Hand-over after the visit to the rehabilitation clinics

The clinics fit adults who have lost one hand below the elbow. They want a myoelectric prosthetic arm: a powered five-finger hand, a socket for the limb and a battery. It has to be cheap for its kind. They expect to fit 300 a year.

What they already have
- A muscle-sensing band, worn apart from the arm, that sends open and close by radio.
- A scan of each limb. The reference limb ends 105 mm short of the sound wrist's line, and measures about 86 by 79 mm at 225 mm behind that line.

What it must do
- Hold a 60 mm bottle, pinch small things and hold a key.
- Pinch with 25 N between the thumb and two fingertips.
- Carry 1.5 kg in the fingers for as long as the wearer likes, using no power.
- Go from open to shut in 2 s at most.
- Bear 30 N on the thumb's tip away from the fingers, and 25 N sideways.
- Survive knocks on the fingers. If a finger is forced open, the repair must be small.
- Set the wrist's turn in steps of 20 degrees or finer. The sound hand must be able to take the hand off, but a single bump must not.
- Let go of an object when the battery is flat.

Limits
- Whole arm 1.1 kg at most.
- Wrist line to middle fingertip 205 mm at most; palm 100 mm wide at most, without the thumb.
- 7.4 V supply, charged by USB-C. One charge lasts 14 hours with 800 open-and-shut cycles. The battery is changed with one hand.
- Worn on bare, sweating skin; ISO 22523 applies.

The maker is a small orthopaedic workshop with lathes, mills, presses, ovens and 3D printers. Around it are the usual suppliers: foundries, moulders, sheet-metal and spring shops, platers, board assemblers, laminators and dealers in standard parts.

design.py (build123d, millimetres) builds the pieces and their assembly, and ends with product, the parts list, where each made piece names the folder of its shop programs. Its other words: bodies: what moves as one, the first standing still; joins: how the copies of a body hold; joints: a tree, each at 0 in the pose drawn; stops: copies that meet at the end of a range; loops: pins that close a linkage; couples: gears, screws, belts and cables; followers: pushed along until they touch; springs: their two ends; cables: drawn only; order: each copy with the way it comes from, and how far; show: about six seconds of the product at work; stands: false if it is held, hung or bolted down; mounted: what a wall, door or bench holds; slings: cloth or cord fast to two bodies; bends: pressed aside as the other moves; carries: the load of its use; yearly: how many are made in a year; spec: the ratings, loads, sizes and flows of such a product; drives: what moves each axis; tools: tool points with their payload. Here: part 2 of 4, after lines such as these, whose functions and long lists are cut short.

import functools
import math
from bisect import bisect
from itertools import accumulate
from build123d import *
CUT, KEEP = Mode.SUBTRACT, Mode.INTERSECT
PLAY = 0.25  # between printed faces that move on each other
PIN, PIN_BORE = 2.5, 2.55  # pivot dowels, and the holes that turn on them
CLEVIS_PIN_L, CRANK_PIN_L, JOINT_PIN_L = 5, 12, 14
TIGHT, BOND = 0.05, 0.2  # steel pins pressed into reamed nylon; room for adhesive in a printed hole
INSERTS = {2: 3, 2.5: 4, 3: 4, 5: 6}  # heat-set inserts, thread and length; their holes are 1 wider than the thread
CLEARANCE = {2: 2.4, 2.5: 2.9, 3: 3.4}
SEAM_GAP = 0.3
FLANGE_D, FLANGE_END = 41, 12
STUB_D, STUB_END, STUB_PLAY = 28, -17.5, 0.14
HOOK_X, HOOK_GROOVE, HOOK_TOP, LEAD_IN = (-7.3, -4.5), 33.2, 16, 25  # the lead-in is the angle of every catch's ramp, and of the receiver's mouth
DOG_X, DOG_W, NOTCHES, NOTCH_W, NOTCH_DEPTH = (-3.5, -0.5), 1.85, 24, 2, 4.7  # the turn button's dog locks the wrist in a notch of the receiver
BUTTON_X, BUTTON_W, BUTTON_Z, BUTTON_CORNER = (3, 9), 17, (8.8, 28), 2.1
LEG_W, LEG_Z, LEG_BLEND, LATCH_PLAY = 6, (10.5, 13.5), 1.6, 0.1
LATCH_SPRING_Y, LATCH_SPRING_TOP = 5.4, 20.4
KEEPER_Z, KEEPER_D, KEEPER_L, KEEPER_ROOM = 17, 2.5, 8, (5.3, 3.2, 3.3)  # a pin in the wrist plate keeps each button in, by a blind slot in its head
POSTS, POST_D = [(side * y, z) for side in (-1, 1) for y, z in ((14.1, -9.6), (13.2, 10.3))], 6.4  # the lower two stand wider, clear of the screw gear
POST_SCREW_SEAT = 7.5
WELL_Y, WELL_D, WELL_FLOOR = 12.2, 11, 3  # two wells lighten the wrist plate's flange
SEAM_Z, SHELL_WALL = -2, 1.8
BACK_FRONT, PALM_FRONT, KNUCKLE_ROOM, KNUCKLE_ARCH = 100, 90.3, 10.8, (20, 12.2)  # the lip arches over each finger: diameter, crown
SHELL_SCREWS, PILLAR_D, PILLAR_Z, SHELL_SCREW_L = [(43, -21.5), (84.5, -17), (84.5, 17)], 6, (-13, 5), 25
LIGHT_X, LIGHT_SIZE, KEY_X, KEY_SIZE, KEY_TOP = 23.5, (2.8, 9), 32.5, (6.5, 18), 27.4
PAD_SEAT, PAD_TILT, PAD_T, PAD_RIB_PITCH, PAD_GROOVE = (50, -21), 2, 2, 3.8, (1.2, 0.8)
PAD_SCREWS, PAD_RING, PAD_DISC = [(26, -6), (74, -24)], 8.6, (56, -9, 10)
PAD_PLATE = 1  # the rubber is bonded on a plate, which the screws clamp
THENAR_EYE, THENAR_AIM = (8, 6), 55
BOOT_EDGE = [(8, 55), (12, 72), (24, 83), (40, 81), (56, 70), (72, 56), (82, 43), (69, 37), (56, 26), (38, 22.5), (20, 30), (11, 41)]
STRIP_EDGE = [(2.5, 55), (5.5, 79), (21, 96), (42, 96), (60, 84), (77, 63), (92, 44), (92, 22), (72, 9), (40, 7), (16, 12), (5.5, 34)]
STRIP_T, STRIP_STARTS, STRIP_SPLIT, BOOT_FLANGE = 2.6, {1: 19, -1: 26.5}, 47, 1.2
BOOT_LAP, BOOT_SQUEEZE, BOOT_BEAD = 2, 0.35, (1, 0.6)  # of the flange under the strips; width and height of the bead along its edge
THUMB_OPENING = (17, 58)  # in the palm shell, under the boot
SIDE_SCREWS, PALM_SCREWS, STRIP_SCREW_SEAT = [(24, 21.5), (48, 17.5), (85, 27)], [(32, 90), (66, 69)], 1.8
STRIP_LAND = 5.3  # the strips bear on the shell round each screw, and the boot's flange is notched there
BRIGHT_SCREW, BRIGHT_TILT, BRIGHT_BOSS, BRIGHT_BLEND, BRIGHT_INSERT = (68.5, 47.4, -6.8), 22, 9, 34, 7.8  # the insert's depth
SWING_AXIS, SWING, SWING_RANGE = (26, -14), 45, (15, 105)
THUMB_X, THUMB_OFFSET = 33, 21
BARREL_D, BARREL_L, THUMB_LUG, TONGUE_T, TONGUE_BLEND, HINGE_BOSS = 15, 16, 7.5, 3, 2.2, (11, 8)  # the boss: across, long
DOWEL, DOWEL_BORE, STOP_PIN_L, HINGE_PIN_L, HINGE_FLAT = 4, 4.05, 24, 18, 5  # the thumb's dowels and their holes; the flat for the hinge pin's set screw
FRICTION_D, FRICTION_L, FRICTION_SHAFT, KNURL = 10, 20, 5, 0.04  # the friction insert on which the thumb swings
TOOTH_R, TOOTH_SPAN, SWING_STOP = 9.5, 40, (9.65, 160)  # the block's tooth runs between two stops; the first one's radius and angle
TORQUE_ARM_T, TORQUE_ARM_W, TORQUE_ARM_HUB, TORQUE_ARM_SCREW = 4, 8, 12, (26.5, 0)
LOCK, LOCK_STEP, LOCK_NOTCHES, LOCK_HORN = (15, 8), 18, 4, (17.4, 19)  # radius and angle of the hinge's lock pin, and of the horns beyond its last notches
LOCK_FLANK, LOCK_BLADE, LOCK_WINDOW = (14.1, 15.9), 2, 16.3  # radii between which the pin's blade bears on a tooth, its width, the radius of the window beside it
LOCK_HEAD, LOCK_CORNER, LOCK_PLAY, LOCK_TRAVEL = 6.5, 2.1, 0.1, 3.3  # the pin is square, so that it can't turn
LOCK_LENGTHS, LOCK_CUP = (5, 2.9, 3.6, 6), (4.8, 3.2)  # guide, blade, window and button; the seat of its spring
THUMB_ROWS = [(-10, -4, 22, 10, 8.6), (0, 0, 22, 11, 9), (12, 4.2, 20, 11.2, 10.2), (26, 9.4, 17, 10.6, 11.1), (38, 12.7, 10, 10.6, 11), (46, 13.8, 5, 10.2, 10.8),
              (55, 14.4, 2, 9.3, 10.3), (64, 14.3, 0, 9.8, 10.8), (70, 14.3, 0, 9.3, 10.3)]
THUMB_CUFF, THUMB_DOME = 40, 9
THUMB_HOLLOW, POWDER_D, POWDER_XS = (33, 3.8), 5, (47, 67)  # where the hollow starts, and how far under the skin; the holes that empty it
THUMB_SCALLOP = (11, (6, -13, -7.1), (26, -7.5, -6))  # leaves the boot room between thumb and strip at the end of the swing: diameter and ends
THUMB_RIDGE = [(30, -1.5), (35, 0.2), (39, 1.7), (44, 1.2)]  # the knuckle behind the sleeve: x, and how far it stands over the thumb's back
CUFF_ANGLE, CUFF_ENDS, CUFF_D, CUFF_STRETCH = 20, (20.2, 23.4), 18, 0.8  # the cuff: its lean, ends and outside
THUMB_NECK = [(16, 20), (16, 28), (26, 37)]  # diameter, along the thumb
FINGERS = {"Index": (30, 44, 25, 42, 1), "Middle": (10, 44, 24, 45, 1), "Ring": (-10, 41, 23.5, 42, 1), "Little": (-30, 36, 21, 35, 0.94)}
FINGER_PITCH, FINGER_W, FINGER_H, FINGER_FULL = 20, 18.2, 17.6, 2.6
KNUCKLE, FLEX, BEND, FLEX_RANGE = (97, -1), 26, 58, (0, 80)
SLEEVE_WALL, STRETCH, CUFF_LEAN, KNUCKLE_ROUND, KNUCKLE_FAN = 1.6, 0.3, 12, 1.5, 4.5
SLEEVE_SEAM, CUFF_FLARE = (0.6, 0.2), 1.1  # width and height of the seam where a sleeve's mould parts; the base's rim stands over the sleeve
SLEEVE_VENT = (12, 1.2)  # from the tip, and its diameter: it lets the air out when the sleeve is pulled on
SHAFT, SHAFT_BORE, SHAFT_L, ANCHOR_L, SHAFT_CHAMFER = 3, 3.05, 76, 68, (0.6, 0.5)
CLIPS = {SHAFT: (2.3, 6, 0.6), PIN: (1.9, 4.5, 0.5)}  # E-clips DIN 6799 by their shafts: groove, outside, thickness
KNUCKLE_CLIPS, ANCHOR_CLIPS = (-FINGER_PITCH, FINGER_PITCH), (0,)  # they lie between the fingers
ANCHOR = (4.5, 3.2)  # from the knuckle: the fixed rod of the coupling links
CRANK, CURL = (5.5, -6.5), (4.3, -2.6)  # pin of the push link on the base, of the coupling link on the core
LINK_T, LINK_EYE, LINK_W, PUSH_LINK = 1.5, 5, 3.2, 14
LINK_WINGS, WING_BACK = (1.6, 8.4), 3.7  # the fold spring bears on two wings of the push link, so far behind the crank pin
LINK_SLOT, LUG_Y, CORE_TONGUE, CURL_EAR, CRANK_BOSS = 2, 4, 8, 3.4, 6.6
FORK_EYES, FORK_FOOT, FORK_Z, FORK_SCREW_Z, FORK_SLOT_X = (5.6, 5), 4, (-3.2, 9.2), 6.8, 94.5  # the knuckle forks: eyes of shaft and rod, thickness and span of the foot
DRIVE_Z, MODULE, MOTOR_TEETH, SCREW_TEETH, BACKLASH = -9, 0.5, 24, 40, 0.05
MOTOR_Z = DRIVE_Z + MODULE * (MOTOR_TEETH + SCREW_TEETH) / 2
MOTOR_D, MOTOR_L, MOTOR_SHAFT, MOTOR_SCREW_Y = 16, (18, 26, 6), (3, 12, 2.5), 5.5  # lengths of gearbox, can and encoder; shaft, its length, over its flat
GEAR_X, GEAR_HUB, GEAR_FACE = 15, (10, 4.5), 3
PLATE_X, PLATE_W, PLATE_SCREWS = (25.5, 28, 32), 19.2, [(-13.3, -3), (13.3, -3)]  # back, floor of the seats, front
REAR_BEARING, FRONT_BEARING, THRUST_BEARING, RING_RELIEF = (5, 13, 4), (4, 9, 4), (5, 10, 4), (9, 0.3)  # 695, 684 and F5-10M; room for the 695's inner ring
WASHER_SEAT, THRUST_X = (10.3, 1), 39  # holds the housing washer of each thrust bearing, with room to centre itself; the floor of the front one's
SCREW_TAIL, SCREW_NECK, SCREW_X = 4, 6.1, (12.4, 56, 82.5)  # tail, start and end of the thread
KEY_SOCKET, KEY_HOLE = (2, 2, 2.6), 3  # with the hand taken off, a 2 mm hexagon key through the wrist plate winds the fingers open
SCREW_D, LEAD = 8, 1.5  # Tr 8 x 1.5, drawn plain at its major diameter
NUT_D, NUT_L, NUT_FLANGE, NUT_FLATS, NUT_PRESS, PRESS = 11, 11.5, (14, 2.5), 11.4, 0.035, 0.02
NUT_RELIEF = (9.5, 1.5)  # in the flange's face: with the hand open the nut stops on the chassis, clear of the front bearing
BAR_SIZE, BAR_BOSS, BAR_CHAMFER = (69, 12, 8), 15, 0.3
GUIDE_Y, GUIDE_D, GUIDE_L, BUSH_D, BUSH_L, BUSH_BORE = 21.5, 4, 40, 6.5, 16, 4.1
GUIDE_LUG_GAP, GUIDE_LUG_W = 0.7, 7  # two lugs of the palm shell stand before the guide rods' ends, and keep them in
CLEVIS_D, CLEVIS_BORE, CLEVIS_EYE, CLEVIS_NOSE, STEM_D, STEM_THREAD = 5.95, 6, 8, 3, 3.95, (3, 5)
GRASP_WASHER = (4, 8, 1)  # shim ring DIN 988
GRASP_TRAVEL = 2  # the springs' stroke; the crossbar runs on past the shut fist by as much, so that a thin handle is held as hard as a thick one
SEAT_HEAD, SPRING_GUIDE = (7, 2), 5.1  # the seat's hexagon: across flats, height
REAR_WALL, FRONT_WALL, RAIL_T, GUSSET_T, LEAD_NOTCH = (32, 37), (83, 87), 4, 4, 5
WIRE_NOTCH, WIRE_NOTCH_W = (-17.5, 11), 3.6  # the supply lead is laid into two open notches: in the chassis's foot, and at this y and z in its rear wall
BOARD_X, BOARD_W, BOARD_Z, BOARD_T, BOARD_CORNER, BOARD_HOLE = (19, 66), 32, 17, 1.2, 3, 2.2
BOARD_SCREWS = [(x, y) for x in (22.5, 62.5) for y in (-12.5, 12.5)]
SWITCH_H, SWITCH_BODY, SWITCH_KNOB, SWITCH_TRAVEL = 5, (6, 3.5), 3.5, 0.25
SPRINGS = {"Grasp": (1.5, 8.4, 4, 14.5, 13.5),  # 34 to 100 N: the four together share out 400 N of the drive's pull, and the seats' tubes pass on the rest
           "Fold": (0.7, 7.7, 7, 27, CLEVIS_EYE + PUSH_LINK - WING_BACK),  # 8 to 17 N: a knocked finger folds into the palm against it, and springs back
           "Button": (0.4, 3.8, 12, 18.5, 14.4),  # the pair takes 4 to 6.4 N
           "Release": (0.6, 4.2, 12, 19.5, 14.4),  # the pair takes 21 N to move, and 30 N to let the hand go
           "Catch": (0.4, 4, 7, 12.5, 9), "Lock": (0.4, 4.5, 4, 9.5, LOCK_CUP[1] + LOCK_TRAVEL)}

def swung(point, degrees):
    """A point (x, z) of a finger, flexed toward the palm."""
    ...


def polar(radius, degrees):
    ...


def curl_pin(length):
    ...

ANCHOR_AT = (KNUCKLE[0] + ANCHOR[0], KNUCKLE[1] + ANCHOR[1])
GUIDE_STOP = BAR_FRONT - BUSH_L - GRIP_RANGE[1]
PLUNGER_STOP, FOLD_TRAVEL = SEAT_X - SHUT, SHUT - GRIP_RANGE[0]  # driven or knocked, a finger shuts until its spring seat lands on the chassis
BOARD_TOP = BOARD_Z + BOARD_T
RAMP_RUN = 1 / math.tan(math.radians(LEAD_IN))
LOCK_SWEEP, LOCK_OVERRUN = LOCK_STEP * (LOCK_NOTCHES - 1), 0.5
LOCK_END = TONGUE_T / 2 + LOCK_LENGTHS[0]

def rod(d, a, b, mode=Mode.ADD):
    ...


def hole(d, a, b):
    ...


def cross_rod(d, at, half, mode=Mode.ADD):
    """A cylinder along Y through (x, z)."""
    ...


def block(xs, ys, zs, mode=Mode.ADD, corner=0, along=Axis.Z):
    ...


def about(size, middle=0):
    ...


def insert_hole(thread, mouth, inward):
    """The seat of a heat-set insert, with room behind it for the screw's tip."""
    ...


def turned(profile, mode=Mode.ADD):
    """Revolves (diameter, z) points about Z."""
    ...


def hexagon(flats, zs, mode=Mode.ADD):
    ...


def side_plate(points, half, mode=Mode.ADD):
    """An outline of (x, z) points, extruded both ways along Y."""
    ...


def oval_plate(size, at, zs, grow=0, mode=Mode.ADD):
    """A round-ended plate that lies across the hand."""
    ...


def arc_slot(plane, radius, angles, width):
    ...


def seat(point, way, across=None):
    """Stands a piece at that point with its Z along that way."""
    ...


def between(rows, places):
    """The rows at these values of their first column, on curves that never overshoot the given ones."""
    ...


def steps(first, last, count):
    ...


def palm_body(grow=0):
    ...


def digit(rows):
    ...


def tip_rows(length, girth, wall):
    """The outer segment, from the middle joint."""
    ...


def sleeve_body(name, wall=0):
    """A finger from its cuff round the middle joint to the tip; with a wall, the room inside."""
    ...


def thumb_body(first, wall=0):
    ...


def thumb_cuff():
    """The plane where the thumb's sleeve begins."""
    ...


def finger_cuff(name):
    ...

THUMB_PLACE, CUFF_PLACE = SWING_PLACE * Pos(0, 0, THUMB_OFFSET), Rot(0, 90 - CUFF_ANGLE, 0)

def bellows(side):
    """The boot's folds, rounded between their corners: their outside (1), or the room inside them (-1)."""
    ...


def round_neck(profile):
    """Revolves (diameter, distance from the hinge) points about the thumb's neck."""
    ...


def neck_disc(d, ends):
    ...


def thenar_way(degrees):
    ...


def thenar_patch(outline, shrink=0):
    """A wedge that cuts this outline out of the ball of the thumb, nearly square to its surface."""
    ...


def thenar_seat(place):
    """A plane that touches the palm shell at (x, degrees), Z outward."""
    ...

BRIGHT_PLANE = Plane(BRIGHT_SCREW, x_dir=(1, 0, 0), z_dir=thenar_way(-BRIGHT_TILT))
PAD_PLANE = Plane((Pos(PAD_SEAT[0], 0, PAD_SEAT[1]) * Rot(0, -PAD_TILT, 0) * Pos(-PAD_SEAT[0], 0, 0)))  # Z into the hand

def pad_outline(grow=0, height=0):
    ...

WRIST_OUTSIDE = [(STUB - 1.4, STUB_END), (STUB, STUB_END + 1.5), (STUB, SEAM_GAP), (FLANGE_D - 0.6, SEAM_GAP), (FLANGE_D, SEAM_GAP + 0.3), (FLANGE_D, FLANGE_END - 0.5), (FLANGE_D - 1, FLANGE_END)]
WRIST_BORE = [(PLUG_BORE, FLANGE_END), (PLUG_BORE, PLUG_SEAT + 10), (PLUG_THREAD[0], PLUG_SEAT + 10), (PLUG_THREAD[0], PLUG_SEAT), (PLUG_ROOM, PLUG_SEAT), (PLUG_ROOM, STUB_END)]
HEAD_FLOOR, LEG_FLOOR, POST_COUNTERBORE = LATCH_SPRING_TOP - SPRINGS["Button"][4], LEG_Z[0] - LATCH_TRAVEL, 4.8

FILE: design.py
def latch_outline(tail=None, play=0):
    """A wrist button's head seen from above; with a tail."""
    with BuildSketch() as outline:
        for back, width in ((BUTTON_X[0], BUTTON_W), (tail, LEG_W))[:2 if tail else 1]:
            with Locations(((back + BUTTON_X[1]) / 2, 0)):
                RectangleRounded(BUTTON_X[1] - back, width, BUTTON_CORNER)
        if tail:
            fillet([outline.vertices().sort_by_distance((BUTTON_X[0], side * LEG_W / 2, 0))[0] for side in (-1, 1)], LEG_BLEND)
        if play:
            offset(amount=play)
    return outline.face()


def latch_pockets(side):
    """The floors of the wrist plate's pocket for one button."""
    return [Plane((0, side * floor, 0), x_dir=(0, 0, 1), z_dir=(0, side, 0)) * latch_outline(tail, LATCH_PLAY) for floor, tail in ((LEG_FLOOR, HOOK_X[0] - 0.3), (HEAD_FLOOR, None))]


def make_wrist_plate():
    """The hand's flange and stub, with a pocket for each button."""
    with BuildPart() as plate:
        turned(WRIST_OUTSIDE + WRIST_BORE)
        for side in (-1, 1):
            for floor in latch_pockets(side):
                extrude(floor, FLANGE_D, dir=(0, side, 0), mode=CUT)
            hole(KEEPER_D - PRESS, (0, side * KEEPER_Z, BUTTON_X[1]), (0, side * KEEPER_Z, FLANGE_END))
            hole(WELL_D, (side * WELL_Y, 0, WELL_FLOOR), (side * WELL_Y, 0, FLANGE_END))
        for x, y in POSTS:
            hole(CLEARANCE[2.5], (x, y, 0), (x, y, FLANGE_END))
            hole(POST_COUNTERBORE, (x, y, SEAM_GAP), (x, y, POST_SCREW_SEAT))
        hole(KEY_HOLE, (0, DRIVE_Z, STUB_END), (0, DRIVE_Z, FLANGE_END))
    return plate.part


BUTTON_EDGE, KEY_NOTCH, KEEPER_ROOM_Z = 0.8, 4, KEEPER_Z + (KEEPER_ROOM[0] - KEEPER_D) / 2
HOOK_RAMP = [(HOOK_X[0], HOOK_TOP - 1.1), (HOOK_X[0] + 1.1 * RAMP_RUN, HOOK_TOP)]


def keeper_slot():
    with BuildSketch(Plane.YZ.offset(BUTTON_X[1])) as slot:
        with Locations((0, KEEPER_ROOM_Z)):
            SlotOverall(*KEEPER_ROOM[:2], rotation=90)
    return slot.sketch.face()


def wrist_button(spring):
    """In the arm's frame. Pressed in, it draws its hook out of the receiver's groove."""
    middle = sum(BUTTON_X) / 2
    with BuildPart() as button:
        extrude(Pos(0, 0, BUTTON_Z[0]) * latch_outline(), BUTTON_Z[1] - BUTTON_Z[0], dir=(0, 0, 1))
        chamfer(button.edges().group_by(Axis.Z)[-1], BUTTON_EDGE)
        with BuildPart():  # the leg and its hook
            extrude(Pos(0, 0, LEG_Z[0]) * latch_outline(HOOK_X[0]), HOOK_TOP - LEG_Z[0], dir=(0, 0, 1))
            block((HOOK_X[1], BUTTON_X[0]), about(BUTTON_W), (LEG_Z[1], HOOK_TOP), CUT)
            side_plate([*HOOK_RAMP, (HOOK_X[0], HOOK_TOP)], LEG_W, CUT)
        block(BUTTON_X, about(KEY_NOTCH), (0, LEG_Z[0]), CUT)
        for side in (-1, 1):
            hole(SPRINGS[spring][1] + 0.2, (middle, side * LATCH_SPRING_Y, 0), (middle, side * LATCH_SPRING_Y, LATCH_SPRING_TOP))
        extrude(keeper_slot(), KEEPER_ROOM[2], dir=(-1, 0, 0), mode=CUT)
    return button.part


def make_turn_button():
    """On the back. It alone has a dog; held against its stop, it lets the hand turn on the other button's hook."""
    with BuildPart() as button:
        add(wrist_button("Button"))
        block(DOG_X, about(DOG_W), (LEG_Z[1], HOOK_TOP))
    return button.part


def make_release_button():
    """On the palm. Its springs don't yield until three times the force that bottoms the turn button."""
    return wrist_button("Release")


# ---------------------------------------------------------------- palm

def half_shell(side):
    """The back (1) or the palm (-1) of the hand, shut round the wrist plate, before its bosses and windows."""
    with BuildPart() as shell:
        add(palm_body())
        block((SEAM_GAP, BACK_FRONT + 2 if side > 0 else PALM_FRONT), about(120), (SEAM_Z + side * 0.1, side * 40), KEEP)
        with BuildPart(mode=CUT):
            add(palm_body(-SHELL_WALL))
            block((BUTTON_X[0] - 0.3, 110), about(120), about(80), KEEP)
        hole(FLANGE_D + 0.2, (0, 0, 0), (FLANGE_END + 0.5, 0, 0))
        block((SEAM_GAP + 0.2, BUTTON_X[0] - 0.3), about(LEG_W - 0.3), (side * (LEG_Z[1] + 2 * PLAY), side * (FLANGE_D / 2 + 1)))  # keys the shell
        block((BUTTON_X[0] - 0.3, BUTTON_X[1] + 0.3), about(BUTTON_W + 0.6), (0, side * 40), CUT, corner=BUTTON_CORNER + 0.3)
    return shell.part


def make_back_shell():
    with BuildPart() as shell:
        add(half_shell(1))
        with BuildPart():
            for x, y in SHELL_SCREWS:
                rod(PILLAR_D, (x, y, PILLAR_Z[1]), (x, y, 30))
            oval_plate(LIGHT_SIZE, LIGHT_X, (BOARD_TOP + 4.5, 30), 1.6)
            block((BACK_FRONT - 2.6, BACK_FRONT + 1.5), about(100), (2, 30))  # the lip over the knuckles
            for y, *_ in FINGERS.values():
                hole(KNUCKLE_ARCH[0], *[(BACK_FRONT + end, y, KNUCKLE_ARCH[1] - KNUCKLE_ARCH[0] / 2) for end in (-3, 3)])
            add(palm_body(-SHELL_WALL / 2), mode=KEEP)
        for x, y in SHELL_SCREWS:
            insert_hole(2.5, (x, y, PILLAR_Z[1]), (0, 0, 1))
        with BuildSketch():  # the front edge is scalloped over the knuckles
            with BuildLine():
                edge = Spline(*[(BACK_FRONT + 0.9 * math.cos(2 * math.pi * y / FINGER_PITCH), y) for y in range(-45, 46, 5)])
                Polyline(edge @ 1, (110, 45), (110, -45), edge @ 0)
            make_face()
        extrude(amount=40, both=True, mode=CUT)
        with BuildSketch(Plane.XZ):
            with Locations(KNUCKLE):
                Circle(KNUCKLE_ROOM)
            with Locations((KNUCKLE[0] - KNUCKLE_ROOM - 5, 0), ):
                Rectangle(2 * (PALM_FRONT - KNUCKLE[0] + KNUCKLE_ROOM + 5), 40, mode=CUT)
        extrude(amount=50, both=True, mode=CUT)
        oval_plate(LIGHT_SIZE, LIGHT_X, (BOARD_TOP, 30), 0.05, CUT)
        oval_plate(KEY_SIZE, KEY_X, (BOARD_TOP, 30), PLAY, CUT)
    return shell.part


def make_palm_shell():
    with BuildPart() as shell:
        add(half_shell(-1))
        add(PAD_PLANE * Solid.extrude(pad_outline(0.8), (0, 0, SHELL_WALL)))  # the flat seat of the pad
        with BuildPart():
            add(PAD_PLANE * Solid.extrude(pad_outline(0.8, 1), (0, 0, 6)))
            add(palm_body(-SHELL_WALL / 2), mode=CUT)
        add(PAD_PLANE * Solid.extrude(pad_outline(0.2), (0, 0, -6)), mode=CUT)
        for x, y in SHELL_SCREWS:
            floor, head = PAD_PLANE.from_local_coords((x, y, 0.5)).Z, PILLAR_Z[1] + INSERTS[2.5] - SHELL_SCREW_L
            rod(PILLAR_D + 1.4, (x, y, floor), (x, y, PILLAR_Z[0] - 1.6))
            rod(PILLAR_D - 1, (x, y, floor), (x, y, PILLAR_Z[0]))
            hole(CLEARANCE[2.5], (x, y, -30), (x, y, 0))
            hole(5, (x, y, -30), (x, y, head))
        for x, y in PAD_SCREWS:
            mouth = PAD_PLANE.from_local_coords((x, y, 0))
            rod(5.6, mouth + PAD_PLANE.z_dir * 0.5, mouth + PAD_PLANE.z_dir * INSERTS[2])
            insert_hole(2, mouth, PAD_PLANE.z_dir)
        with BuildPart(mode=CUT):
            add(thenar_patch(BOOT_EDGE, 0.3))
            block(THUMB_OPENING, about(140), about(140), KEEP)
        seats = [(thenar_seat(place).offset(-0.2), 2) for place in SIDE_SCREWS + PALM_SCREWS] + [(BRIGHT_PLANE.offset(-BRIGHT_INSERT), 3)]
        with BuildPart():
            for plane, thread in seats:
                rod(thread + 3.4, plane.origin + plane.z_dir * 2, plane.origin - plane.z_dir * INSERTS[thread])
            for side in (-1, 1):
                block((FRONT_WALL[1] + GUIDE_LUG_GAP, PALM_FRONT), about(GUIDE_LUG_W, side * FINGER_PITCH), (DRIVE_Z, -30))
            block((0, PALM_FRONT), about(120), (SEAM_Z - 0.1, -40), KEEP)
            add(palm_body(-SHELL_WALL / 2), mode=KEEP)
        for plane, thread in seats:
            insert_hole(thread, plane.origin, -plane.z_dir)
            hole(thread + 1, plane.origin, plane.origin + plane.z_dir * 4)
        for side, start in STRIP_STARTS.items():  # the boot's flange is tucked under a fixed lip at the wrist
            add(boot_frame(side, (1, start - 0.2), -SHELL_WALL / 2))
        side_plate([(PALM_FRONT - 2.2, 0), (PALM_FRONT + 0.2, -20), (PALM_FRONT + 0.2, 0)], 50, CUT)
    return shell.part


def make_palm_pad():
    """Its back lies on Z = 0."""
    x_disc, y_disc, disc = PAD_DISC
    with BuildPart() as pad:
        extrude(pad_outline(), -PAD_T)
        fillet(pad.edges().group_by(Axis.Z)[0], 1)
        with BuildSketch(Plane.XY.offset(-PAD_T)):
            with Locations((55, -5)):
                with GridLocations(0, PAD_RIB_PITCH, 1, 13):
                    Rectangle(80, PAD_GROOVE[0])
            add(pad_outline(-2.5), mode=KEEP)
            with Locations(SHELL_SCREWS[-1]):
                Circle(5, mode=CUT)
            for at, radius in [*((at, PAD_RING / 2) for at in PAD_SCREWS), ((x_disc, y_disc), disc / 2 + 1.2)]:
                with Locations(at):
                    Circle(radius + PAD_GROOVE[0])
                    Circle(radius, mode=CUT)
        extrude(amount=PAD_GROOVE[1], mode=CUT)
        hole(disc, (x_disc, y_disc, -PAD_T), (x_disc, y_disc, PAD_GROOVE[1] - PAD_T))
        for x, y in (*PAD_SCREWS, SHELL_SCREWS[-1]):
            hole(5.6, (x, y, 0), (x, y, -PAD_T))
    return pad.part


def make_pad_plate():
    with BuildPart() as plate:
        extrude(pad_outline(), PAD_PLATE)
        hole(5.6, (*SHELL_SCREWS[-1], 0), (*SHELL_SCREWS[-1], PAD_PLATE))
        for x, y in PAD_SCREWS:
            hole(CLEARANCE[2], (x, y, 0), (x, y, PAD_PLATE))
    return plate.part


def leave_lands(d):
    for plane in map(thenar_seat, SIDE_SCREWS + PALM_SCREWS):
        hole(d, plane.offset(-2).origin, plane.offset(STRIP_T).origin)


def boot_frame(side, xs, foot):
    """A length of the frame over the boot's flange, on the thumb's side (1) or the palm's (-1)."""
    with BuildPart() as frame:
        add(palm_body(STRIP_T))
        add(thenar_patch(STRIP_EDGE), mode=KEEP)
        block(xs, about(120), (SEAM_Z - 0.1, -40), KEEP)
        across_frame = thenar_way(STRIP_SPLIT - side * 90)
        split(bisect_by=Plane(Vector(0, *THENAR_EYE) + across_frame * math.copysign(0.15, foot), z_dir=across_frame))
        add(palm_body(foot), mode=CUT)
        add(thenar_patch(BOOT_EDGE), mode=CUT)
        with BuildPart(mode=CUT):
            add(palm_body(BOOT_FLANGE + BOOT_BEAD[1] - 0.1))
            add(thenar_patch(BOOT_EDGE, -BOOT_LAP - 0.3), mode=KEEP)
            with BuildPart(mode=CUT):
                add(thenar_patch(BOOT_EDGE, BOOT_BEAD[0] - BOOT_LAP + 0.1))
                add(palm_body(BOOT_FLANGE - BOOT_SQUEEZE), mode=CUT)
            leave_lands(STRIP_LAND)
        add(PAD_PLANE * Solid.extrude(pad_outline(1, 4), (0, 0, -12)), mode=CUT)
    return frame.part


def boot_strip(side, screws):
    """Clamps the boot's flange to the palm shell."""
    with BuildPart() as strip:
        add(boot_frame(side, (STRIP_STARTS[side], PALM_FRONT), 0.02))
        for place in screws:
            plane = thenar_seat(place)
            hole(CLEARANCE[2], plane.origin - plane.z_dir, plane.origin + plane.z_dir * 5)
            hole(4.2, plane.origin + plane.z_dir * STRIP_SCREW_SEAT, plane.origin + plane.z_dir * 5)
    return strip.part


def make_thumb_strip():
    top, out = BRIGHT_PLANE.origin, BRIGHT_PLANE.z_dir
    with BuildPart() as strip:
        add(boot_strip(1, SIDE_SCREWS))
        with BuildPart():
            for depth, length in ((0, BRIGHT_BOSS + 1), (7, BRIGHT_BLEND)):  # the boss runs out along the strip
                with BuildSketch(BRIGHT_PLANE.offset(-depth)):
                    Ellipse(length / 2, BRIGHT_BOSS / 2)
            loft()
            add(thenar_patch(BOOT_EDGE, -BOOT_LAP - 0.5), mode=CUT)
            add(palm_body(STRIP_T / 2), mode=CUT)
        hole(BRIGHT_BOSS - 1, top, top + out * 5)
        hole(CLEARANCE[3], top, top - out * BRIGHT_INSERT)
        add(Solid.make_cone(1.5, 4, 2.5, BRIGHT_PLANE.offset(-1.86)), mode=CUT)
    return strip.part


def make_palm_strip():
    with BuildPart() as strip:
        add(boot_strip(-1, PALM_SCREWS))
    return strip.part


def boot_outside():
    with BuildPart() as outside:
        add(palm_body(BOOT_FLANGE + BOOT_BEAD[1]))
        add(thenar_patch(BOOT_EDGE, -BOOT_LAP), mode=KEEP)
        with BuildPart(mode=CUT):
            add(thenar_patch(BOOT_EDGE, BOOT_BEAD[0] - BOOT_LAP))
            add(palm_body(BOOT_FLANGE), mode=CUT)
        leave_lands(STRIP_LAND + BOND)
        add(bellows(1))
    return outside.part


def boot_inside():
    with BuildPart() as inside:
        add(bellows(-1))
        add(THUMB_PLACE * neck_disc(CUFF_D, CUFF_ENDS), mode=CUT)
    return inside.part


def cuff_bore():
    return THUMB_PLACE * neck_disc(THUMB_NECK[0][0] - CUFF_STRETCH, CUFF_ENDS)


def make_thumb_boot():
    """Soft silicone, 20 Shore A. Turned inside out, it is tied to the thumb's neck, then rolled back over the tie; the strips clamp the bead of its flange."""
    with BuildPart() as boot:
        add(boot_outside())
        for room in (palm_body(0.02), boot_inside(), cuff_bore()):
            add(room, mode=CUT)
    return boot.part


def make_light_guide():
    with BuildPart() as guide:
        oval_plate(LIGHT_SIZE, LIGHT_X, (BOARD_TOP + 1.5, KEY_TOP - 1))
        oval_plate(LIGHT_SIZE, LIGHT_X, (BOARD_TOP + 3.5, BOARD_TOP + 4.5), 0.8)
    return guide.part


def make_power_button():
    foot = BOARD_TOP + SWITCH_H - 1
    with BuildPart() as button:
        oval_plate(KEY_SIZE, KEY_X, (foot, KEY_TOP))
        fillet(button.edges().group_by(Axis.Z)[-1], 0.9)
        oval_plate(KEY_SIZE, KEY_X, (foot, foot + 0.8), 0.9)
        hole(SWITCH_KNOB + BOND, (KEY_X, 0, foot), (KEY_X, 0, foot + 1))
    return button.part


def round_thumb(radius, degrees, x):
    """A point at that radius and angle from the thumb's swing axis."""
    return Vector(x, *SWING_AXIS) + thenar_way(degrees) * radius


MOTOR_END, FRONT_SEAT = PLATE_X[1] + sum(MOTOR_L), FRONT_BEARING[1] + 0.03  # the front bearing floats
BARREL_ROOM, STOP_ANGLES = about(BARREL_L + 2 * PLAY, THUMB_X), (SWING_STOP[1], SWING_STOP[1] + SWING_RANGE[1] - SWING_RANGE[0] + TOOTH_SPAN)
STOP_AT, FAR_STOP_AT = (tuple(round_thumb(SWING_STOP[0], angle, 0))[1:] for angle in STOP_ANGLES)
TORQUE_ARM_X, FRICTION_SEAT, GUIDE_HOLE_END = BARREL_ROOM[0] - TORQUE_ARM_T, FRICTION_D + 0.05, FRONT_WALL[1] - GUIDE_L - 0.6

def make_chassis():
    """Carries the drive, knuckles, thumb and board; four posts stand it on the wrist plate."""
    rail = about(RAIL_T, GUIDE_Y)
    deck, spring_room, beam = DRIVE_Z + BAR_SIZE[1] / 2 + 0.6, SPRINGS["Fold"][1] + 1, 1.5 * FINGER_PITCH + LUG_Y + 1.4
    with BuildPart() as chassis:
        with BuildSketch(Plane.YZ.offset(FLANGE_END)):
            Circle(FLANGE_D / 2 + 0.3)
            Circle(FLANGE_D / 2 - 3, mode=CUT)
            Rectangle(60, 22, mode=KEEP)
            with Locations(*POSTS):
                Circle(POST_D / 2)
        extrude(amount=REAR_WALL[0] - FLANGE_END)
        with BuildSketch(Plane.YZ.offset(FLANGE_END + 2)):  # pilot over the wrist plate
            Circle(FLANGE_D / 2 + 1.6)
            Circle(FLANGE_D / 2 + 0.05, mode=CUT)
            Rectangle(60, 18, mode=KEEP)
        extrude(amount=-4)
        block(REAR_WALL, (-rail[1], rail[1]), (-16.5, 13.5), corner=5, along=Axis.X)
        block((REAR_WALL[1], THRUST_X + WASHER_SEAT[1]), about(2 * rail[0]), (-16.5, -1.5))  # backs the front thrust bearing
        block(FRONT_WALL, about(3 * FINGER_PITCH - spring_room), (DRIVE_Z - 5.7, 6), corner=3.5, along=Axis.X)
        block(FRONT_WALL, about(15), (DRIVE_Z - 6.5, 0), corner=3, along=Axis.X)
        with BuildPart():  # the beam that backs the knuckle forks against the screw's pull
            block((FRONT_WALL[0], FRONT_WALL[1] + 1), about(2 * beam), (FORK_Z[0], FORK_Z[1] + 1))
            block((MOTOR_END + 1, FRONT_WALL[0]), about(2 * beam), (deck + 1.6, FORK_Z[1] + 1))
            add(palm_body(-SHELL_WALL - 2 * PLAY), mode=KEEP)
        for side in (-1, 1):
            ys = [side * y for y in rail]
            block((REAR_WALL[0], FRONT_WALL[0]), ys, (deck, 9))
            block((REAR_WALL[1], GUIDE_STOP), ys, (DRIVE_Z - 4, deck))
            block((PLUNGER_STOP - 1, GUIDE_STOP), about(7.4, side * GUIDE_Y), (DRIVE_Z - 4.2, deck + 2), corner=2, along=Axis.X)
            with BuildSketch(Plane.XY.offset(deck)):
                Polygon((GUIDE_STOP - 6, side * GUIDE_Y), (FRONT_WALL[0], side * GUIDE_Y), (FRONT_WALL[0], side * 35), (FRONT_WALL[0] - 6, side * 35), align=None)
            extrude(amount=GUSSET_T, dir=(0, 0, 1))
        for name in ("Middle", "Ring"):  # the plungers stop on these two posts, on this bracket and on the thumb's lug
            rod(SEAT_HEAD[0], (REAR_WALL[1], FINGERS[name][0], DRIVE_Z), (PLUNGER_STOP, FINGERS[name][0], DRIVE_Z))
        with BuildSketch(Plane.XY.offset(DRIVE_Z - 3)):
            edge = FINGERS["Little"][0] - 1.5
            Polygon((REAR_WALL[0] + 2, -GUIDE_Y), (PLUNGER_STOP - 3, edge), (PLUNGER_STOP, edge), (PLUNGER_STOP, -GUIDE_Y), align=None)
        extrude(amount=8, dir=(0, 0, 1))
        with BuildSketch(Plane.YZ.offset(BARREL_ROOM[0])):  # the thumb's saddle; its front end is the lug in which the friction insert turns
            Polygon((13.2, -10.3), STOP_AT, SWING_AXIS, (FAR_STOP_AT[0] + 1.5, FAR_STOP_AT[1] - 2.5), (FAR_STOP_AT[0] + 1.5, FAR_STOP_AT[1] + 1), (TORQUE_ARM_SCREW[0] + 3, 2), (rail[0], 2), (rail[0], -2), align=None)
            with Locations(SWING_AXIS):
                Circle(THUMB_LUG)
            with Locations(STOP_AT, TORQUE_ARM_SCREW):
                Circle(TORQUE_ARM_W / 2)
        extrude(amount=PLUNGER_STOP - BARREL_ROOM[0], dir=(1, 0, 0))
        for x, y in SHELL_SCREWS:
            with BuildPart():
                rod(PILLAR_D + 2.6, (x, y, PILLAR_Z[1] - 4), (x, y, 9))
                rod(PILLAR_D + 1, (x, y, PILLAR_Z[0] - 1), (x, y, 9))
                block((0, FRONT_WALL[1] + 0.4), about(80), about(60), KEEP)
                if x > GUIDE_STOP:
                    block((0, FRONT_WALL[0] - 1), about(80), (-30, deck), CUT)
        for x, y in BOARD_SCREWS:
            rod(5.6, (x, y, BOARD_Z - 6), (x, y, BOARD_Z))
            if x > REAR_WALL[1]:
                with BuildSketch(Plane.YZ.offset(x)):
                    Polygon(*[(math.copysign(u, y), v) for u, v in ((11, 11), (rail[0], 3), (rail[1], 9), (14, 15))], align=None)
                extrude(amount=2.2, both=True)
            insert_hole(2, (x, y, BOARD_Z), (0, 0, -1))
        for x, y in SHELL_SCREWS:
            hole(CLEARANCE[2.5], (x, y, -20), (x, y, 20))
            hole(PILLAR_D + 0.6, (x, y, PILLAR_Z[1]), (x, y, 20))
            hole(PILLAR_D - 0.4, (x, y, PILLAR_Z[0]), (x, y, -20))
            hole(PILLAR_D + 2, (x, y, PILLAR_Z[0] - 1.3), (x, y, -20))
        with BuildSketch(Plane.YZ.offset(TORQUE_ARM_X - PLAY)):  # room for the barrel, and for its tooth between the stops
            with Locations(SWING_AXIS):
                Circle(BARREL_D / 2 + 0.5)
                Polygon((0, 0), *[polar(2 * TOOTH_R, -angle) for angle in steps(*STOP_ANGLES[::-1], 2)], align=None)
                Circle(TOOTH_R + 0.5, mode=KEEP)
        extrude(amount=BARREL_ROOM[1] - TORQUE_ARM_X + PLAY, dir=(1, 0, 0), mode=CUT)
        rod(DOWEL, (BARREL_ROOM[0], *FAR_STOP_AT), (BARREL_ROOM[1], *FAR_STOP_AT))
        hole(FRICTION_SEAT, (BARREL_ROOM[1], *SWING_AXIS), (PLUNGER_STOP, *SWING_AXIS))
        hole(DOWEL_BORE, (TORQUE_ARM_X, *STOP_AT), (PLUNGER_STOP, *STOP_AT))
        insert_hole(3, (BARREL_ROOM[0], *TORQUE_ARM_SCREW), (1, 0, 0))
        hole(MOTOR_D + 0.2, (REAR_WALL[0], 0, MOTOR_Z), (MOTOR_END + 1, 0, MOTOR_Z))
        hole(LEAD_NOTCH, (REAR_WALL[0], MOTOR_D / 2, MOTOR_Z), (REAR_WALL[1], MOTOR_D / 2, MOTOR_Z))  # lets the motor's leads through
        for d, back, front in ((REAR_BEARING[1] - 2, REAR_WALL[0], REAR_WALL[0] + 0.5), (REAR_BEARING[0] + 0.8, REAR_WALL[0], THRUST_X), (WASHER_SEAT[0], THRUST_X, PLUNGER_STOP)):
            hole(d, (back, 0, DRIVE_Z), (front, 0, DRIVE_Z))
        hole(FRONT_SEAT, (FRONT_WALL[0], 0, DRIVE_Z), (FRONT_WALL[1], 0, DRIVE_Z))
        block((0, FLANGE_END + 6), (-FLANGE_D, 0), about(WIRE_NOTCH_W), CUT, corner=1.5, along=Axis.Y)
        block(REAR_WALL, about(WIRE_NOTCH_W, WIRE_NOTCH[0]), (WIRE_NOTCH[1], BOARD_Z), CUT, corner=0.6, along=Axis.X)
        for side in (-1, 1):
            hole(GUIDE_D - TIGHT, (GUIDE_HOLE_END, side * GUIDE_Y, DRIVE_Z), (FRONT_WALL[1] + 2, side * GUIDE_Y, DRIVE_Z))
        with BuildSketch(Plane.YZ.offset(FRONT_WALL[0] - 2)):  # windows for the two inner plungers and their fold springs
            with Locations(*[(FINGERS[name][0], DRIVE_Z + 0.4) for name in ("Middle", "Ring")]):
                SlotCenterToCenter(0.8, spring_room, rotation=90)
        extrude(amount=10, mode=CUT)
        for y, *_ in FINGERS.values():  # a channel and an insert for each knuckle fork
            block((FRONT_WALL[1], KNUCKLE[0]), about(2 * (LUG_Y + PLAY), y), about(30), CUT)
            insert_hole(2.5, (FRONT_WALL[1], y, FORK_SCREW_Z), (-1, 0, 0))
        for y, z in POSTS:
            insert_hole(2.5, (FLANGE_END, y, z), (1, 0, 0))
        for y, z in PLATE_SCREWS:
            insert_hole(2.5, (REAR_WALL[0], y, z), (1, 0, 0))
    return chassis.part


FORK_HOLES, FORK_CHAMFER = [(SHAFT_BORE, KNUCKLE), (PIN_BORE, ANCHOR_AT)], 2


def fork_outline():
    back, front, crown = FRONT_WALL[1], FRONT_WALL[1] + FORK_FOOT, 2.6
    with BuildSketch() as outline:
        with BuildLine():
            under = CenterArc(KNUCKLE, FORK_EYES[0] / 2, -94, 43)
            nose = CenterArc(ANCHOR_AT, FORK_EYES[1] / 2, -51, 152)
            Line(under @ 1, nose @ 0)
            Polyline(nose @ 1, (front, crown), (front, FORK_Z[1]), (back, FORK_Z[1]), (back, FORK_Z[0]), under @ 0)
        make_face()
        fillet(outline.vertices().sort_by_distance((front, crown, 0))[0], 1.6)
    return Plane.XZ * outline.face()


def make_knuckle_fork():
    """In the arm's frame. Carries a finger's share of the knuckle shaft and the anchor rod; the four are lined up on the shaft before their screws are tightened."""
    with BuildPart() as fork:
        extrude(fork_outline(), LUG_Y, both=True)
        chamfer(fork.edges().filter_by(Axis.X).group_by(Axis.Z)[-1], FORK_CHAMFER)
        block((FORK_SLOT_X, 110), about(LINK_SLOT), about(30), CUT)
        for d, at in FORK_HOLES:
            cross_rod(d, at, LUG_Y, CUT)
        hole(CLEARANCE[2.5], (FRONT_WALL[1], 0, FORK_SCREW_Z), (FRONT_WALL[1] + FORK_FOOT, 0, FORK_SCREW_Z))
    return fork.part


# ---------------------------------------------------------------- fingers (X along the segment, Z out of its back)

def finger_base(name):
    y, reach, cuff, _, girth = FINGERS[name]
    height, width, wall = FINGER_H / 2 * girth, FINGER_W / 2 * girth, SLEEVE_WALL - STRETCH
    fork, anchor = LUG_Y + PLAY, (math.hypot(*ANCHOR), math.degrees(math.atan2(ANCHOR[1], ANCHOR[0])))
    with BuildPart() as base:
        add(digit([(x, 0, 0, height + rise, width + 0.2, full) for x, rise, full in ((-5, 0.2, 3.2), (6, 0.7, 2.8), (cuff - 7, 0.3, 2.5), (cuff + 4, CUFF_FLARE, FINGER_FULL))]))
        for side in (-1, 1):
            if abs(y + side * FINGER_PITCH) < 2 * FINGER_PITCH:  # a web toward each neighbour
                block((6.6, cuff - 4.2), (side * 4, side * (FINGER_PITCH / 2 - 0.2)), (-6.5, 5.6), corner=5, along=Axis.Y)
        split(bisect_by=finger_cuff(name), keep=Keep.BOTTOM)
        with BuildPart():  # the nose, under the sleeve
            add(digit([(x, 0, 0, height - wall, width - wall) for x in (cuff - 3, reach + 6)]))
            with BuildSketch(Plane.XZ):
                Polygon((0, -9), (reach - 17.5, -9), (reach, 0), (reach + 1, 4.9), (reach - 8, 9), (0, 9), align=None)
                with Locations((reach, 0)):
                    Circle(5)
            extrude(amount=10, both=True, mode=KEEP)
        with BuildSketch(Plane.XZ):
            Polygon((2.6, 12), (2.6, 2.9), (0, 0), (-2.6, -2.9), (3, -8), (4.5, -12), (60, -12), (60, 12), align=None)
            Circle(3.9)
        extrude(amount=12, both=True, mode=KEEP)
        extrude(arc_slot(Plane.XZ, anchor[0], (anchor[1] - 3, anchor[1] + 100), PIN + 0.8), 12, both=True, mode=CUT)
        with BuildSketch(Plane.XZ):
            Polygon((-6, -12), (5.2, -12), (5.2, -2), (8.6, 0), (8.6, 4), (5, 7.3), (2.6, 8.25), (-6, 8.25), align=None)
        extrude(amount=fork, both=True, mode=CUT)
        cross_rod(CRANK_BOSS, CRANK, CRANK_PIN_L / 2)
        side_plate([(0, 7.9), (0, -12), (10.6, -12), (10.6, -7.5), (9, -4.5), (9, -1.4), (reach, -8.2), (reach, -0.5)], LINK_SLOT / 2, CUT)
        block((reach - 9, reach + 9), about(CORE_TONGUE + 2 * PLAY), about(30), CUT)
        cross_rod(SHAFT_BORE, (0, 0), 12, CUT)
        cross_rod(PIN - TIGHT, CRANK, 12, CUT)
        cross_rod(PIN - TIGHT, (reach, 0), 12, CUT)
    return base.part


def finger_core(name):
    """Hinged in the base's nose; the coupling link pulls on its second pin."""
    *_, length, girth = FINGERS[name]
    with BuildPart() as core:
        add(digit(tip_rows(length, girth, SLEEVE_WALL - STRETCH)))
        with BuildSketch(Plane.XZ):
            Polygon((-1, 9), (3, 9), (1.5, 0), (0, 0), (17.5, -9), (-1, -9), align=None)
            Circle(5.4)
        extrude(amount=10, both=True, mode=CUT)
        with BuildSketch(Plane.XZ):
            Circle(4)
            with Locations(CURL):
                Circle(CURL_EAR)
            Polygon((0, 4), (0, -3), (6, -5), (11, -3.5), (11, 4), align=None)
        extrude(amount=CORE_TONGUE / 2, both=True)
        side_plate([(-5, 2.5), (7.2, 2.5), (7.2, -9), (-5, -9)], LINK_SLOT / 2 - 0.1, CUT)
        cross_rod(PIN_BORE, (0, 0), 10, CUT)
        cross_rod(PIN - TIGHT, CURL, 10, CUT)
    return core.part


def sleeve_vent(name):
    _, reach, _, length, _ = FINGERS[name]
    x, z = swung((length - SLEEVE_VENT[0], 0), BEND)
    return Solid.make_cylinder(SLEEVE_VENT[1] / 2, FINGER_W / 2, Plane((reach + x, 0, z), z_dir=(0, -1, 0)))


def seamed(body):
    """The outside of a sleeve, with its seam; body gives its shape so far under the skin."""
    with BuildPart() as outside:
        add(body(-SLEEVE_SEAM[1]))
        block(about(300), about(SLEEVE_SEAM[0]), about(300), KEEP)
        add(body(0))
    return outside.part


def finger_skin(name):
    return seamed(functools.partial(sleeve_body, name))


def finger_sleeve(name):
    """Silicone, 20 Shore A, stretched over the core and the base's nose; it bends with the middle joint, and the fold spring straightens it."""
    with BuildPart() as sleeve:
        add(finger_skin(name))
        split(bisect_by=finger_cuff(name))
        add(sleeve_body(name, SLEEVE_WALL), mode=CUT)
        add(sleeve_vent(name), mode=CUT)
    return sleeve.part


def make_index_base():
    return finger_base("Index")


def make_middle_base():
    return finger_base("Middle")


def make_ring_base():
    return finger_base("Ring")


def make_little_base():
    return finger_base("Little")


def make_finger_core():
    """For the index and the ring finger."""
    return finger_core("Index")


def make_middle_finger_core():
    return finger_core("Middle")


def make_little_finger_core():
    return finger_core("Little")


def make_index_finger_sleeve():
    return finger_sleeve("Index")


def make_middle_finger_sleeve():
    return finger_sleeve("Middle")


def make_ring_finger_sleeve():
    return finger_sleeve("Ring")


def make_little_finger_sleeve():
    return finger_sleeve("Little")


def coupling_length(name):
    return math.dist(ANCHOR_AT, curl_pin(FINGERS[name][1]))


def link(length):
    """Flat link of hard-rolled stainless strip."""
    with BuildPart() as plate:
        with BuildSketch() as outline:
            with Locations((length / 2, 0)):
                Rectangle(length, LINK_W)
            with Locations((0, 0), (length, 0)):
                Circle(LINK_EYE / 2)
            fillet([v for v in outline.vertices() if abs(abs(v.Y) - LINK_W / 2) < 1e-6], 1.5)
            with Locations((0, 0), (length, 0)):
                Circle(PIN_BORE / 2, mode=CUT)
        extrude(amount=LINK_T)
    return plate.part


def make_coupling_link():
    """For the index and the middle finger."""
    return link(coupling_length("Index"))


def make_ring_coupling_link():
    return link(coupling_length("Ring"))


def make_little_coupling_link():
    return link(coupling_length("Little"))


def make_push_link():
    """Its shank centres the fold spring, and its wings bear it."""
    with BuildPart() as plate:
        with BuildSketch():
            SlotCenterPoint((PUSH_LINK / 2, 0), (PUSH_LINK, 0), LINK_EYE)
            with Locations((PUSH_LINK - WING_BACK + LINK_WINGS[0] / 2, 0)):
                RectangleRounded(*LINK_WINGS, 0.3)
            with Locations((0, 0), (PUSH_LINK, 0)):
                Circle(PIN_BORE / 2, mode=CUT)
        extrude(amount=LINK_T)
    return plate.part


def clip_grooves(d, clips):
    return [about(CLIPS[d][2] + 0.05, at) for at in clips]


def pivot_shaft(d, length, clips):
    """Pushed through all four knuckle forks, and kept there by E-clips."""
    half, (less, along) = length / 2, SHAFT_CHAMFER
    with BuildPart() as shaft:
        turned([(0, -half), (d - less, -half), (d, along - half), (d, half - along), (d - less, half), (0, half)])
        for low, high in clip_grooves(d, clips):
            turned([(CLIPS[d][0], low), (d, low), (d, high), (CLIPS[d][0], high)], CUT)
    return shaft.part


def make_knuckle_shaft():
    return pivot_shaft(SHAFT, SHAFT_L, KNUCKLE_CLIPS)


def make_anchor_rod():
    return pivot_shaft(PIN, ANCHOR_L, ANCHOR_CLIPS)


# ---------------------------------------------------------------- thumb (Z outward from the swing axis, Y along the hinge)

HINGE_PLANE = Plane((0, 0, THUMB_OFFSET), x_dir=(1, 0, 0), z_dir=(0, -1, 0))


def barrel_section():
    """The block seen along the swing axis, with the tooth that meets a stop at each end of the swing."""
    flanks = [90 + SWING_RANGE[0] - SWING_STOP[1] - span for span in (0, TOOTH_SPAN)]
    with BuildSketch() as section:
        Circle(BARREL_D / 2)
        Rectangle(TONGUE_T, THUMB_OFFSET + LOCK_HORN[0], align=(Align.CENTER, Align.MIN))
        fillet([v for v in section.vertices() if 0 < v.Y < BARREL_D], TONGUE_BLEND)
        with BuildSketch():
            Polygon((0, 0), *[polar(2 * TOOTH_R, angle) for angle in flanks[::-1]], align=None)
            Circle(TOOTH_R, mode=KEEP)
            with Locations(*[polar(SWING_STOP[0], angle + side * 0.8) for angle, side in zip(flanks, (1, -1))]):
                Circle(SWING_STOP[0] - BARREL_D / 2, mode=CUT)
    return Plane.YZ * section.face()


def tongue_outline():
    """The block seen along the thumb's hinge."""
    (horn, beyond), half = LOCK_HORN, BARREL_L / 2
    foot, waist, nape = -THUMB_OFFSET - TOOTH_R - 0.5, (half, 11.5 - THUMB_OFFSET), (-HINGE_FLAT, -4)
    with BuildSketch() as outline:
        with BuildLine():
            rim = CenterArc((0, 0), horn, LOCK[1] - beyond, LOCK_SWEEP + 2 * beyond)
            Polyline(rim @ 1, (-HINGE_FLAT, 6), nape, (-half, -8), (-half, foot), (half, foot), waist, rim @ 0)
        make_face()
        fillet([outline.vertices().sort_by_distance((*corner, 0))[0] for corner in (waist, nape)], 3.5)
    return HINGE_PLANE * outline.face()


def lock_notches():
    """A straight-flanked notch for each setting, in a recess between two horns."""
    (root, tip), notch, pattern = LOCK_FLANK, LOCK_BLADE + LOCK_PLAY, (LOCK_NOTCHES, LOCK[1], LOCK_NOTCHES * LOCK_STEP)
    with BuildSketch() as notches:
        with PolarLocations(tip + LOCK_HEAD / 4, *pattern):
            RectangleRounded(LOCK_HEAD / 2, LOCK_HEAD + 0.7, notch / 2)
        with PolarLocations(tip, *pattern):
            SlotCenterToCenter(2 * (tip - root), notch)
    return HINGE_PLANE * notches.face()


def make_thumb_block():
    """Pressed on the friction insert, which holds it wherever it is swung to. The hinge pin is a close fit in its wide boss, and kept by a set screw."""
    with BuildPart() as thumb_block:
        extrude(barrel_section(), LOCK_HORN[0] + 1, both=True)
        cross_rod(HINGE_BOSS[0], (0, THUMB_OFFSET), HINGE_BOSS[1] / 2)
        extrude(tongue_outline(), BARREL_D, both=True, mode=KEEP)
        extrude(lock_notches(), TONGUE_T, both=True, mode=CUT)
        hole(FRICTION_D, (-BARREL_L, 0, 0), (BARREL_L, 0, 0))
        cross_rod(DOWEL, (0, THUMB_OFFSET), HINGE_BOSS[1], CUT)
        hole(2.5, (0, 0, THUMB_OFFSET), (-HINGE_FLAT, 0, THUMB_OFFSET))
    return thumb_block.part


TORQUE_ARM_HOLES = [(FRICTION_SHAFT, SWING_AXIS), (DOWEL_BORE, STOP_AT), (CLEARANCE[3], TORQUE_ARM_SCREW)]


def torque_arm_outline():
    with BuildSketch() as outline:
        for end in (STOP_AT, TORQUE_ARM_SCREW):
            SlotCenterPoint((Vector(SWING_AXIS) + Vector(end)) / 2, end, TORQUE_ARM_W)
        with Locations(SWING_AXIS):
            Circle(TORQUE_ARM_HUB / 2)
        fillet([v for v in outline.vertices() if abs(math.dist((v.X, v.Y), SWING_AXIS) - TORQUE_ARM_HUB / 2) < 1e-6 and v.X < SWING_AXIS[0] + TORQUE_ARM_HUB / 2 - 0.01], 1.6)
    return outline.sketch


def make_torque_arm():
    """Holds the friction insert's shaft still, on the stop pin and one screw."""
    with BuildPart() as arm:
        extrude(torque_arm_outline(), TORQUE_ARM_T)
        for d, at in TORQUE_ARM_HOLES:
            hole(d, (*at, 0), (*at, TORQUE_ARM_T))
    return arm.part


LOCK_STEPS = list(accumulate(LOCK_LENGTHS))
LOCK_PLANE = Plane(Rot(0, -LOCK[1], 0) * seat((LOCK[0], LOCK_END, 0), (0, -1, 0), (1, 0, 0)))  # the pin's inner end: X away from the hinge, Z toward its button
LOCK_FLOOR, LOCK_EDGE, BLADE_BLEND, BLADE_LEAD = LOCK_PLANE.offset(-LOCK_TRAVEL), 0.7, 1, 0.25


def lock_section(grow=0):
    with BuildSketch() as section:
        RectangleRounded(LOCK_HEAD + 2 * grow, LOCK_HEAD + 2 * grow, LOCK_CORNER + grow)
    return section.face()


def make_thumb_body():
    with BuildPart() as thumb:
        add(thumb_body(THUMB_ROWS[0][0]))
        add(digit([(x, z + rise + 1, lean, height - 1, width - 0.8, 2.2) for at, rise in THUMB_RIDGE for x, z, lean, height, width in between(THUMB_ROWS, [at])]))
        split(bisect_by=thumb_cuff(), keep=Keep.BOTTOM)
        add(thumb_body(THUMB_CUFF - 6, SLEEVE_WALL - STRETCH))  # the core of the tip
        with BuildSketch(Plane.XZ):
            Circle(7.8)
            Polygon((-1, -7.6), (6, -9), (90, -9), (90, 40), (4, 40), (2, 12), (-5, 5.8), align=None)
        extrude(amount=20, both=True, mode=KEEP)
        with BuildPart() as cap:  # closes the lock pin's pocket
            extrude(LOCK_FLOOR.offset(-1) * lock_section(1.2), 6, dir=LOCK_PLANE.z_dir)
            fillet(cap.edges().group_by(Axis.Y)[-1], 1.4)
        cross_rod(2 * (LOCK_HORN[0] + 2 * PLAY), (0, 0), TONGUE_T / 2 + PLAY, CUT)
        with BuildSketch(Plane.XZ):  # the way in for the block's boss
            SlotCenterPoint(polar(-6, LOCK[1]), (0, 0), HINGE_BOSS[0] + 3 * PLAY)
        extrude(amount=HINGE_BOSS[1] / 2 + PLAY, both=True, mode=CUT)
        cross_rod(DOWEL_BORE, (0, 0), 20, CUT)
        hole(*THUMB_SCALLOP)
        add(thumb_body(*THUMB_HOLLOW), mode=CUT)
        for x, z, _, height, _ in between(THUMB_ROWS, POWDER_XS):
            hole(POWDER_D, (x, 0, z), (x, 0, z + height))
        add(round_neck([(30, THUMB_NECK[0][1]), *THUMB_NECK, (30, THUMB_NECK[-1][1])]), mode=CUT)
        extrude(LOCK_FLOOR * lock_section(LOCK_PLAY / 2), 30, dir=LOCK_PLANE.z_dir, mode=CUT)
        add(Solid.make_cone(LOCK_HEAD / 2 + 0.7, LOCK_HEAD / 2 + 3, 3.5, LOCK_FLOOR.offset(LOCK_STEPS[-1])), mode=CUT)  # room for a fingertip
    return thumb.part


def make_lock_pin():
    """Its blade lies in a notch of the block. Pressed through the boot, it brings its window over the teeth."""
    (guide, blade, window, length), edge, floor = LOCK_STEPS, LOCK_FLANK[0] - LOCK[0], LOCK_WINDOW - LOCK[0]
    with BuildPart() as pin:
        extrude(lock_section(), length, dir=(0, 0, 1))
        chamfer(pin.edges().group_by(Axis.Z)[-1], LOCK_EDGE)
        block((-LOCK_HEAD, edge), about(2 * LOCK_HEAD), (guide, window), CUT)
        block((-LOCK_HEAD, floor), about(2 * LOCK_HEAD), (blade, window), CUT)
        for side in (-1, 1):
            block((-LOCK_HEAD, floor), (side * LOCK_BLADE / 2, side * LOCK_HEAD), (guide - BLADE_BLEND, window), CUT, corner=BLADE_BLEND, along=Axis.X)
        chamfer(pin.edges().filter_by(Axis.X).filter_by_position(Axis.Z, *about(0.1, blade)), BLADE_LEAD)
        hole(LOCK_CUP[0], (0, 0, 0), (0, 0, LOCK_CUP[1]))
    return pin.part


def thumb_skin():
    return seamed(lambda wall: thumb_body(THUMB_CUFF - 6 - wall, wall))


def make_thumb_sleeve():
    with BuildPart() as sleeve:
        add(thumb_skin())
        split(bisect_by=thumb_cuff())
        add(thumb_body(THUMB_CUFF - 7, SLEEVE_WALL), mode=CUT)
    return sleeve.part


# ---------------------------------------------------------------- drive (Z along the forearm)

GEAR_END = GEAR_X + GEAR_HUB[1] + GEAR_FACE
JOURNAL_X = (GEAR_END + 0.4, THRUST_X + THRUST_BEARING[2])  # the gear stops short of the journal, so that the nut behind it sets the bearings' end play
SCREW_PROFILE = [(0, SCREW_X[0]), (SCREW_TAIL - 0.9, SCREW_X[0]), (SCREW_TAIL, SCREW_X[0] + 0.45), (SCREW_TAIL, GEAR_X + 0.6), (SCREW_TAIL - 1, GEAR_X + 0.6), (SCREW_TAIL - 1, GEAR_X + 1.7),
                 (SCREW_TAIL, GEAR_X + 1.7), (SCREW_TAIL, JOURNAL_X[0]), (REAR_BEARING[0], JOURNAL_X[0] + 0.5), (REAR_BEARING[0], JOURNAL_X[1]), (SCREW_NECK, JOURNAL_X[1]),
                 (SCREW_NECK, SCREW_X[1] - 1), (SCREW_D, SCREW_X[1]), (SCREW_D, SCREW_X[2] - 1), (SCREW_NECK, SCREW_X[2]), (5.4, SCREW_X[2]), (5.4, FRONT_WALL[0]), (FRONT_BEARING[0], FRONT_WALL[0]),
                 (FRONT_BEARING[0], FRONT_WALL[1] - 0.3), (FRONT_BEARING[0] - 0.6, FRONT_WALL[1]), (0, FRONT_WALL[1])]
SCREW_FLAT, SET_SCREW_X = (GEAR_X + 1.7, GEAR_X + 6.5, 1.5), 2.7  # from, to and height of the flat; the set screws, from the hub's end


def make_lead_screw():
    with BuildPart() as screw:
        turned(SCREW_PROFILE)
        block((SCREW_FLAT[2], SCREW_D), about(SCREW_D), SCREW_FLAT[:2], CUT)
        hexagon(KEY_SOCKET[0], (SCREW_X[0], SCREW_X[0] + KEY_SOCKET[1]), CUT)
        hole(KEY_SOCKET[0] - 0.1, (0, 0, SCREW_X[0]), (0, 0, SCREW_X[0] + KEY_SOCKET[2]))  # room for the broach's chips
    return screw.part


NUT_PROFILE = [(NUT_D - 0.8, 0), (NUT_D + NUT_PRESS, 0.7), (NUT_D + NUT_PRESS, NUT_L - NUT_FLANGE[1]), (NUT_FLANGE[0], NUT_L - NUT_FLANGE[1]), (NUT_FLANGE[0], NUT_L)]
NUT_THREAD_L = NUT_L - NUT_RELIEF[1]


def make_drive_nut():
    """The flats of its flange clear the two inner fold springs."""
    with BuildPart() as nut:
        turned([(SCREW_D, 0), *NUT_PROFILE, (SCREW_D, NUT_L)])
        hole(NUT_RELIEF[0], (0, 0, NUT_THREAD_L), (0, 0, NUT_L))
        block(about(NUT_FLATS), about(2 * NUT_D), (0, NUT_L), KEEP)
    return nut.part


BUSH_PROFILE = [(BUSH_D - 0.6, 0), (BUSH_D + PRESS, 0.5), (BUSH_D + PRESS, BUSH_L - 0.5), (BUSH_D - 0.6, BUSH_L)]


def make_guide_bush():
    with BuildPart() as bush:
        turned([(BUSH_BORE, 0), *BUSH_PROFILE, (BUSH_BORE, BUSH_L)])
    return bush.part


BAR_HOLES = [(NUT_D, 0), *[(BUSH_D, side * GUIDE_Y) for side in (-1, 1)], *[(CLEVIS_BORE, y) for y, *_ in FINGERS.values()]]


def crossbar_outline():
    with BuildSketch() as outline:
        SlotOverall(*BAR_SIZE[:2])
        Circle(BAR_BOSS / 2)
        fillet([v for v in outline.vertices() if abs(v.X) < BAR_BOSS / 2 and abs(v.Y) > 1], 3.5)
    return outline.sketch


def make_crossbar():
    with BuildPart() as bar:
        extrude(crossbar_outline(), BAR_SIZE[2])
        for d, x in BAR_HOLES:
            hole(d, (x, 0, 0), (x, 0, BAR_SIZE[2]))
        chamfer([edge for mouth in bar.faces().sort_by(Axis.Z)[-1].inner_wires() for edge in mouth.edges()], BAR_CHAMFER)
    return bar.part


STEM_SHOULDER, THREAD_RUNOUT = -BAR_SIZE[2] - GRASP_WASHER[2] - GRASP_TRAVEL, 1
STEM_END = STEM_SHOULDER - STEM_THREAD[1]
PLUNGER_PROFILE = [(0, STEM_END), (2.3, STEM_END), (STEM_THREAD[0], STEM_END + 0.35), (STEM_THREAD[0], STEM_SHOULDER), (STEM_D, STEM_SHOULDER), (STEM_D, -BAR_SIZE[2]),
                   (CLEVIS_D - 0.6, -BAR_SIZE[2]), (CLEVIS_D, 0.3 - BAR_SIZE[2]),
                   (CLEVIS_D, CLEVIS_EYE + CLEVIS_NOSE - 0.6), (CLEVIS_D - 1.2, CLEVIS_EYE + CLEVIS_NOSE), (0, CLEVIS_EYE + CLEVIS_NOSE)]
CLEVIS_SLOT = (1.8, CLEVIS_EYE - 3)  # width, floor
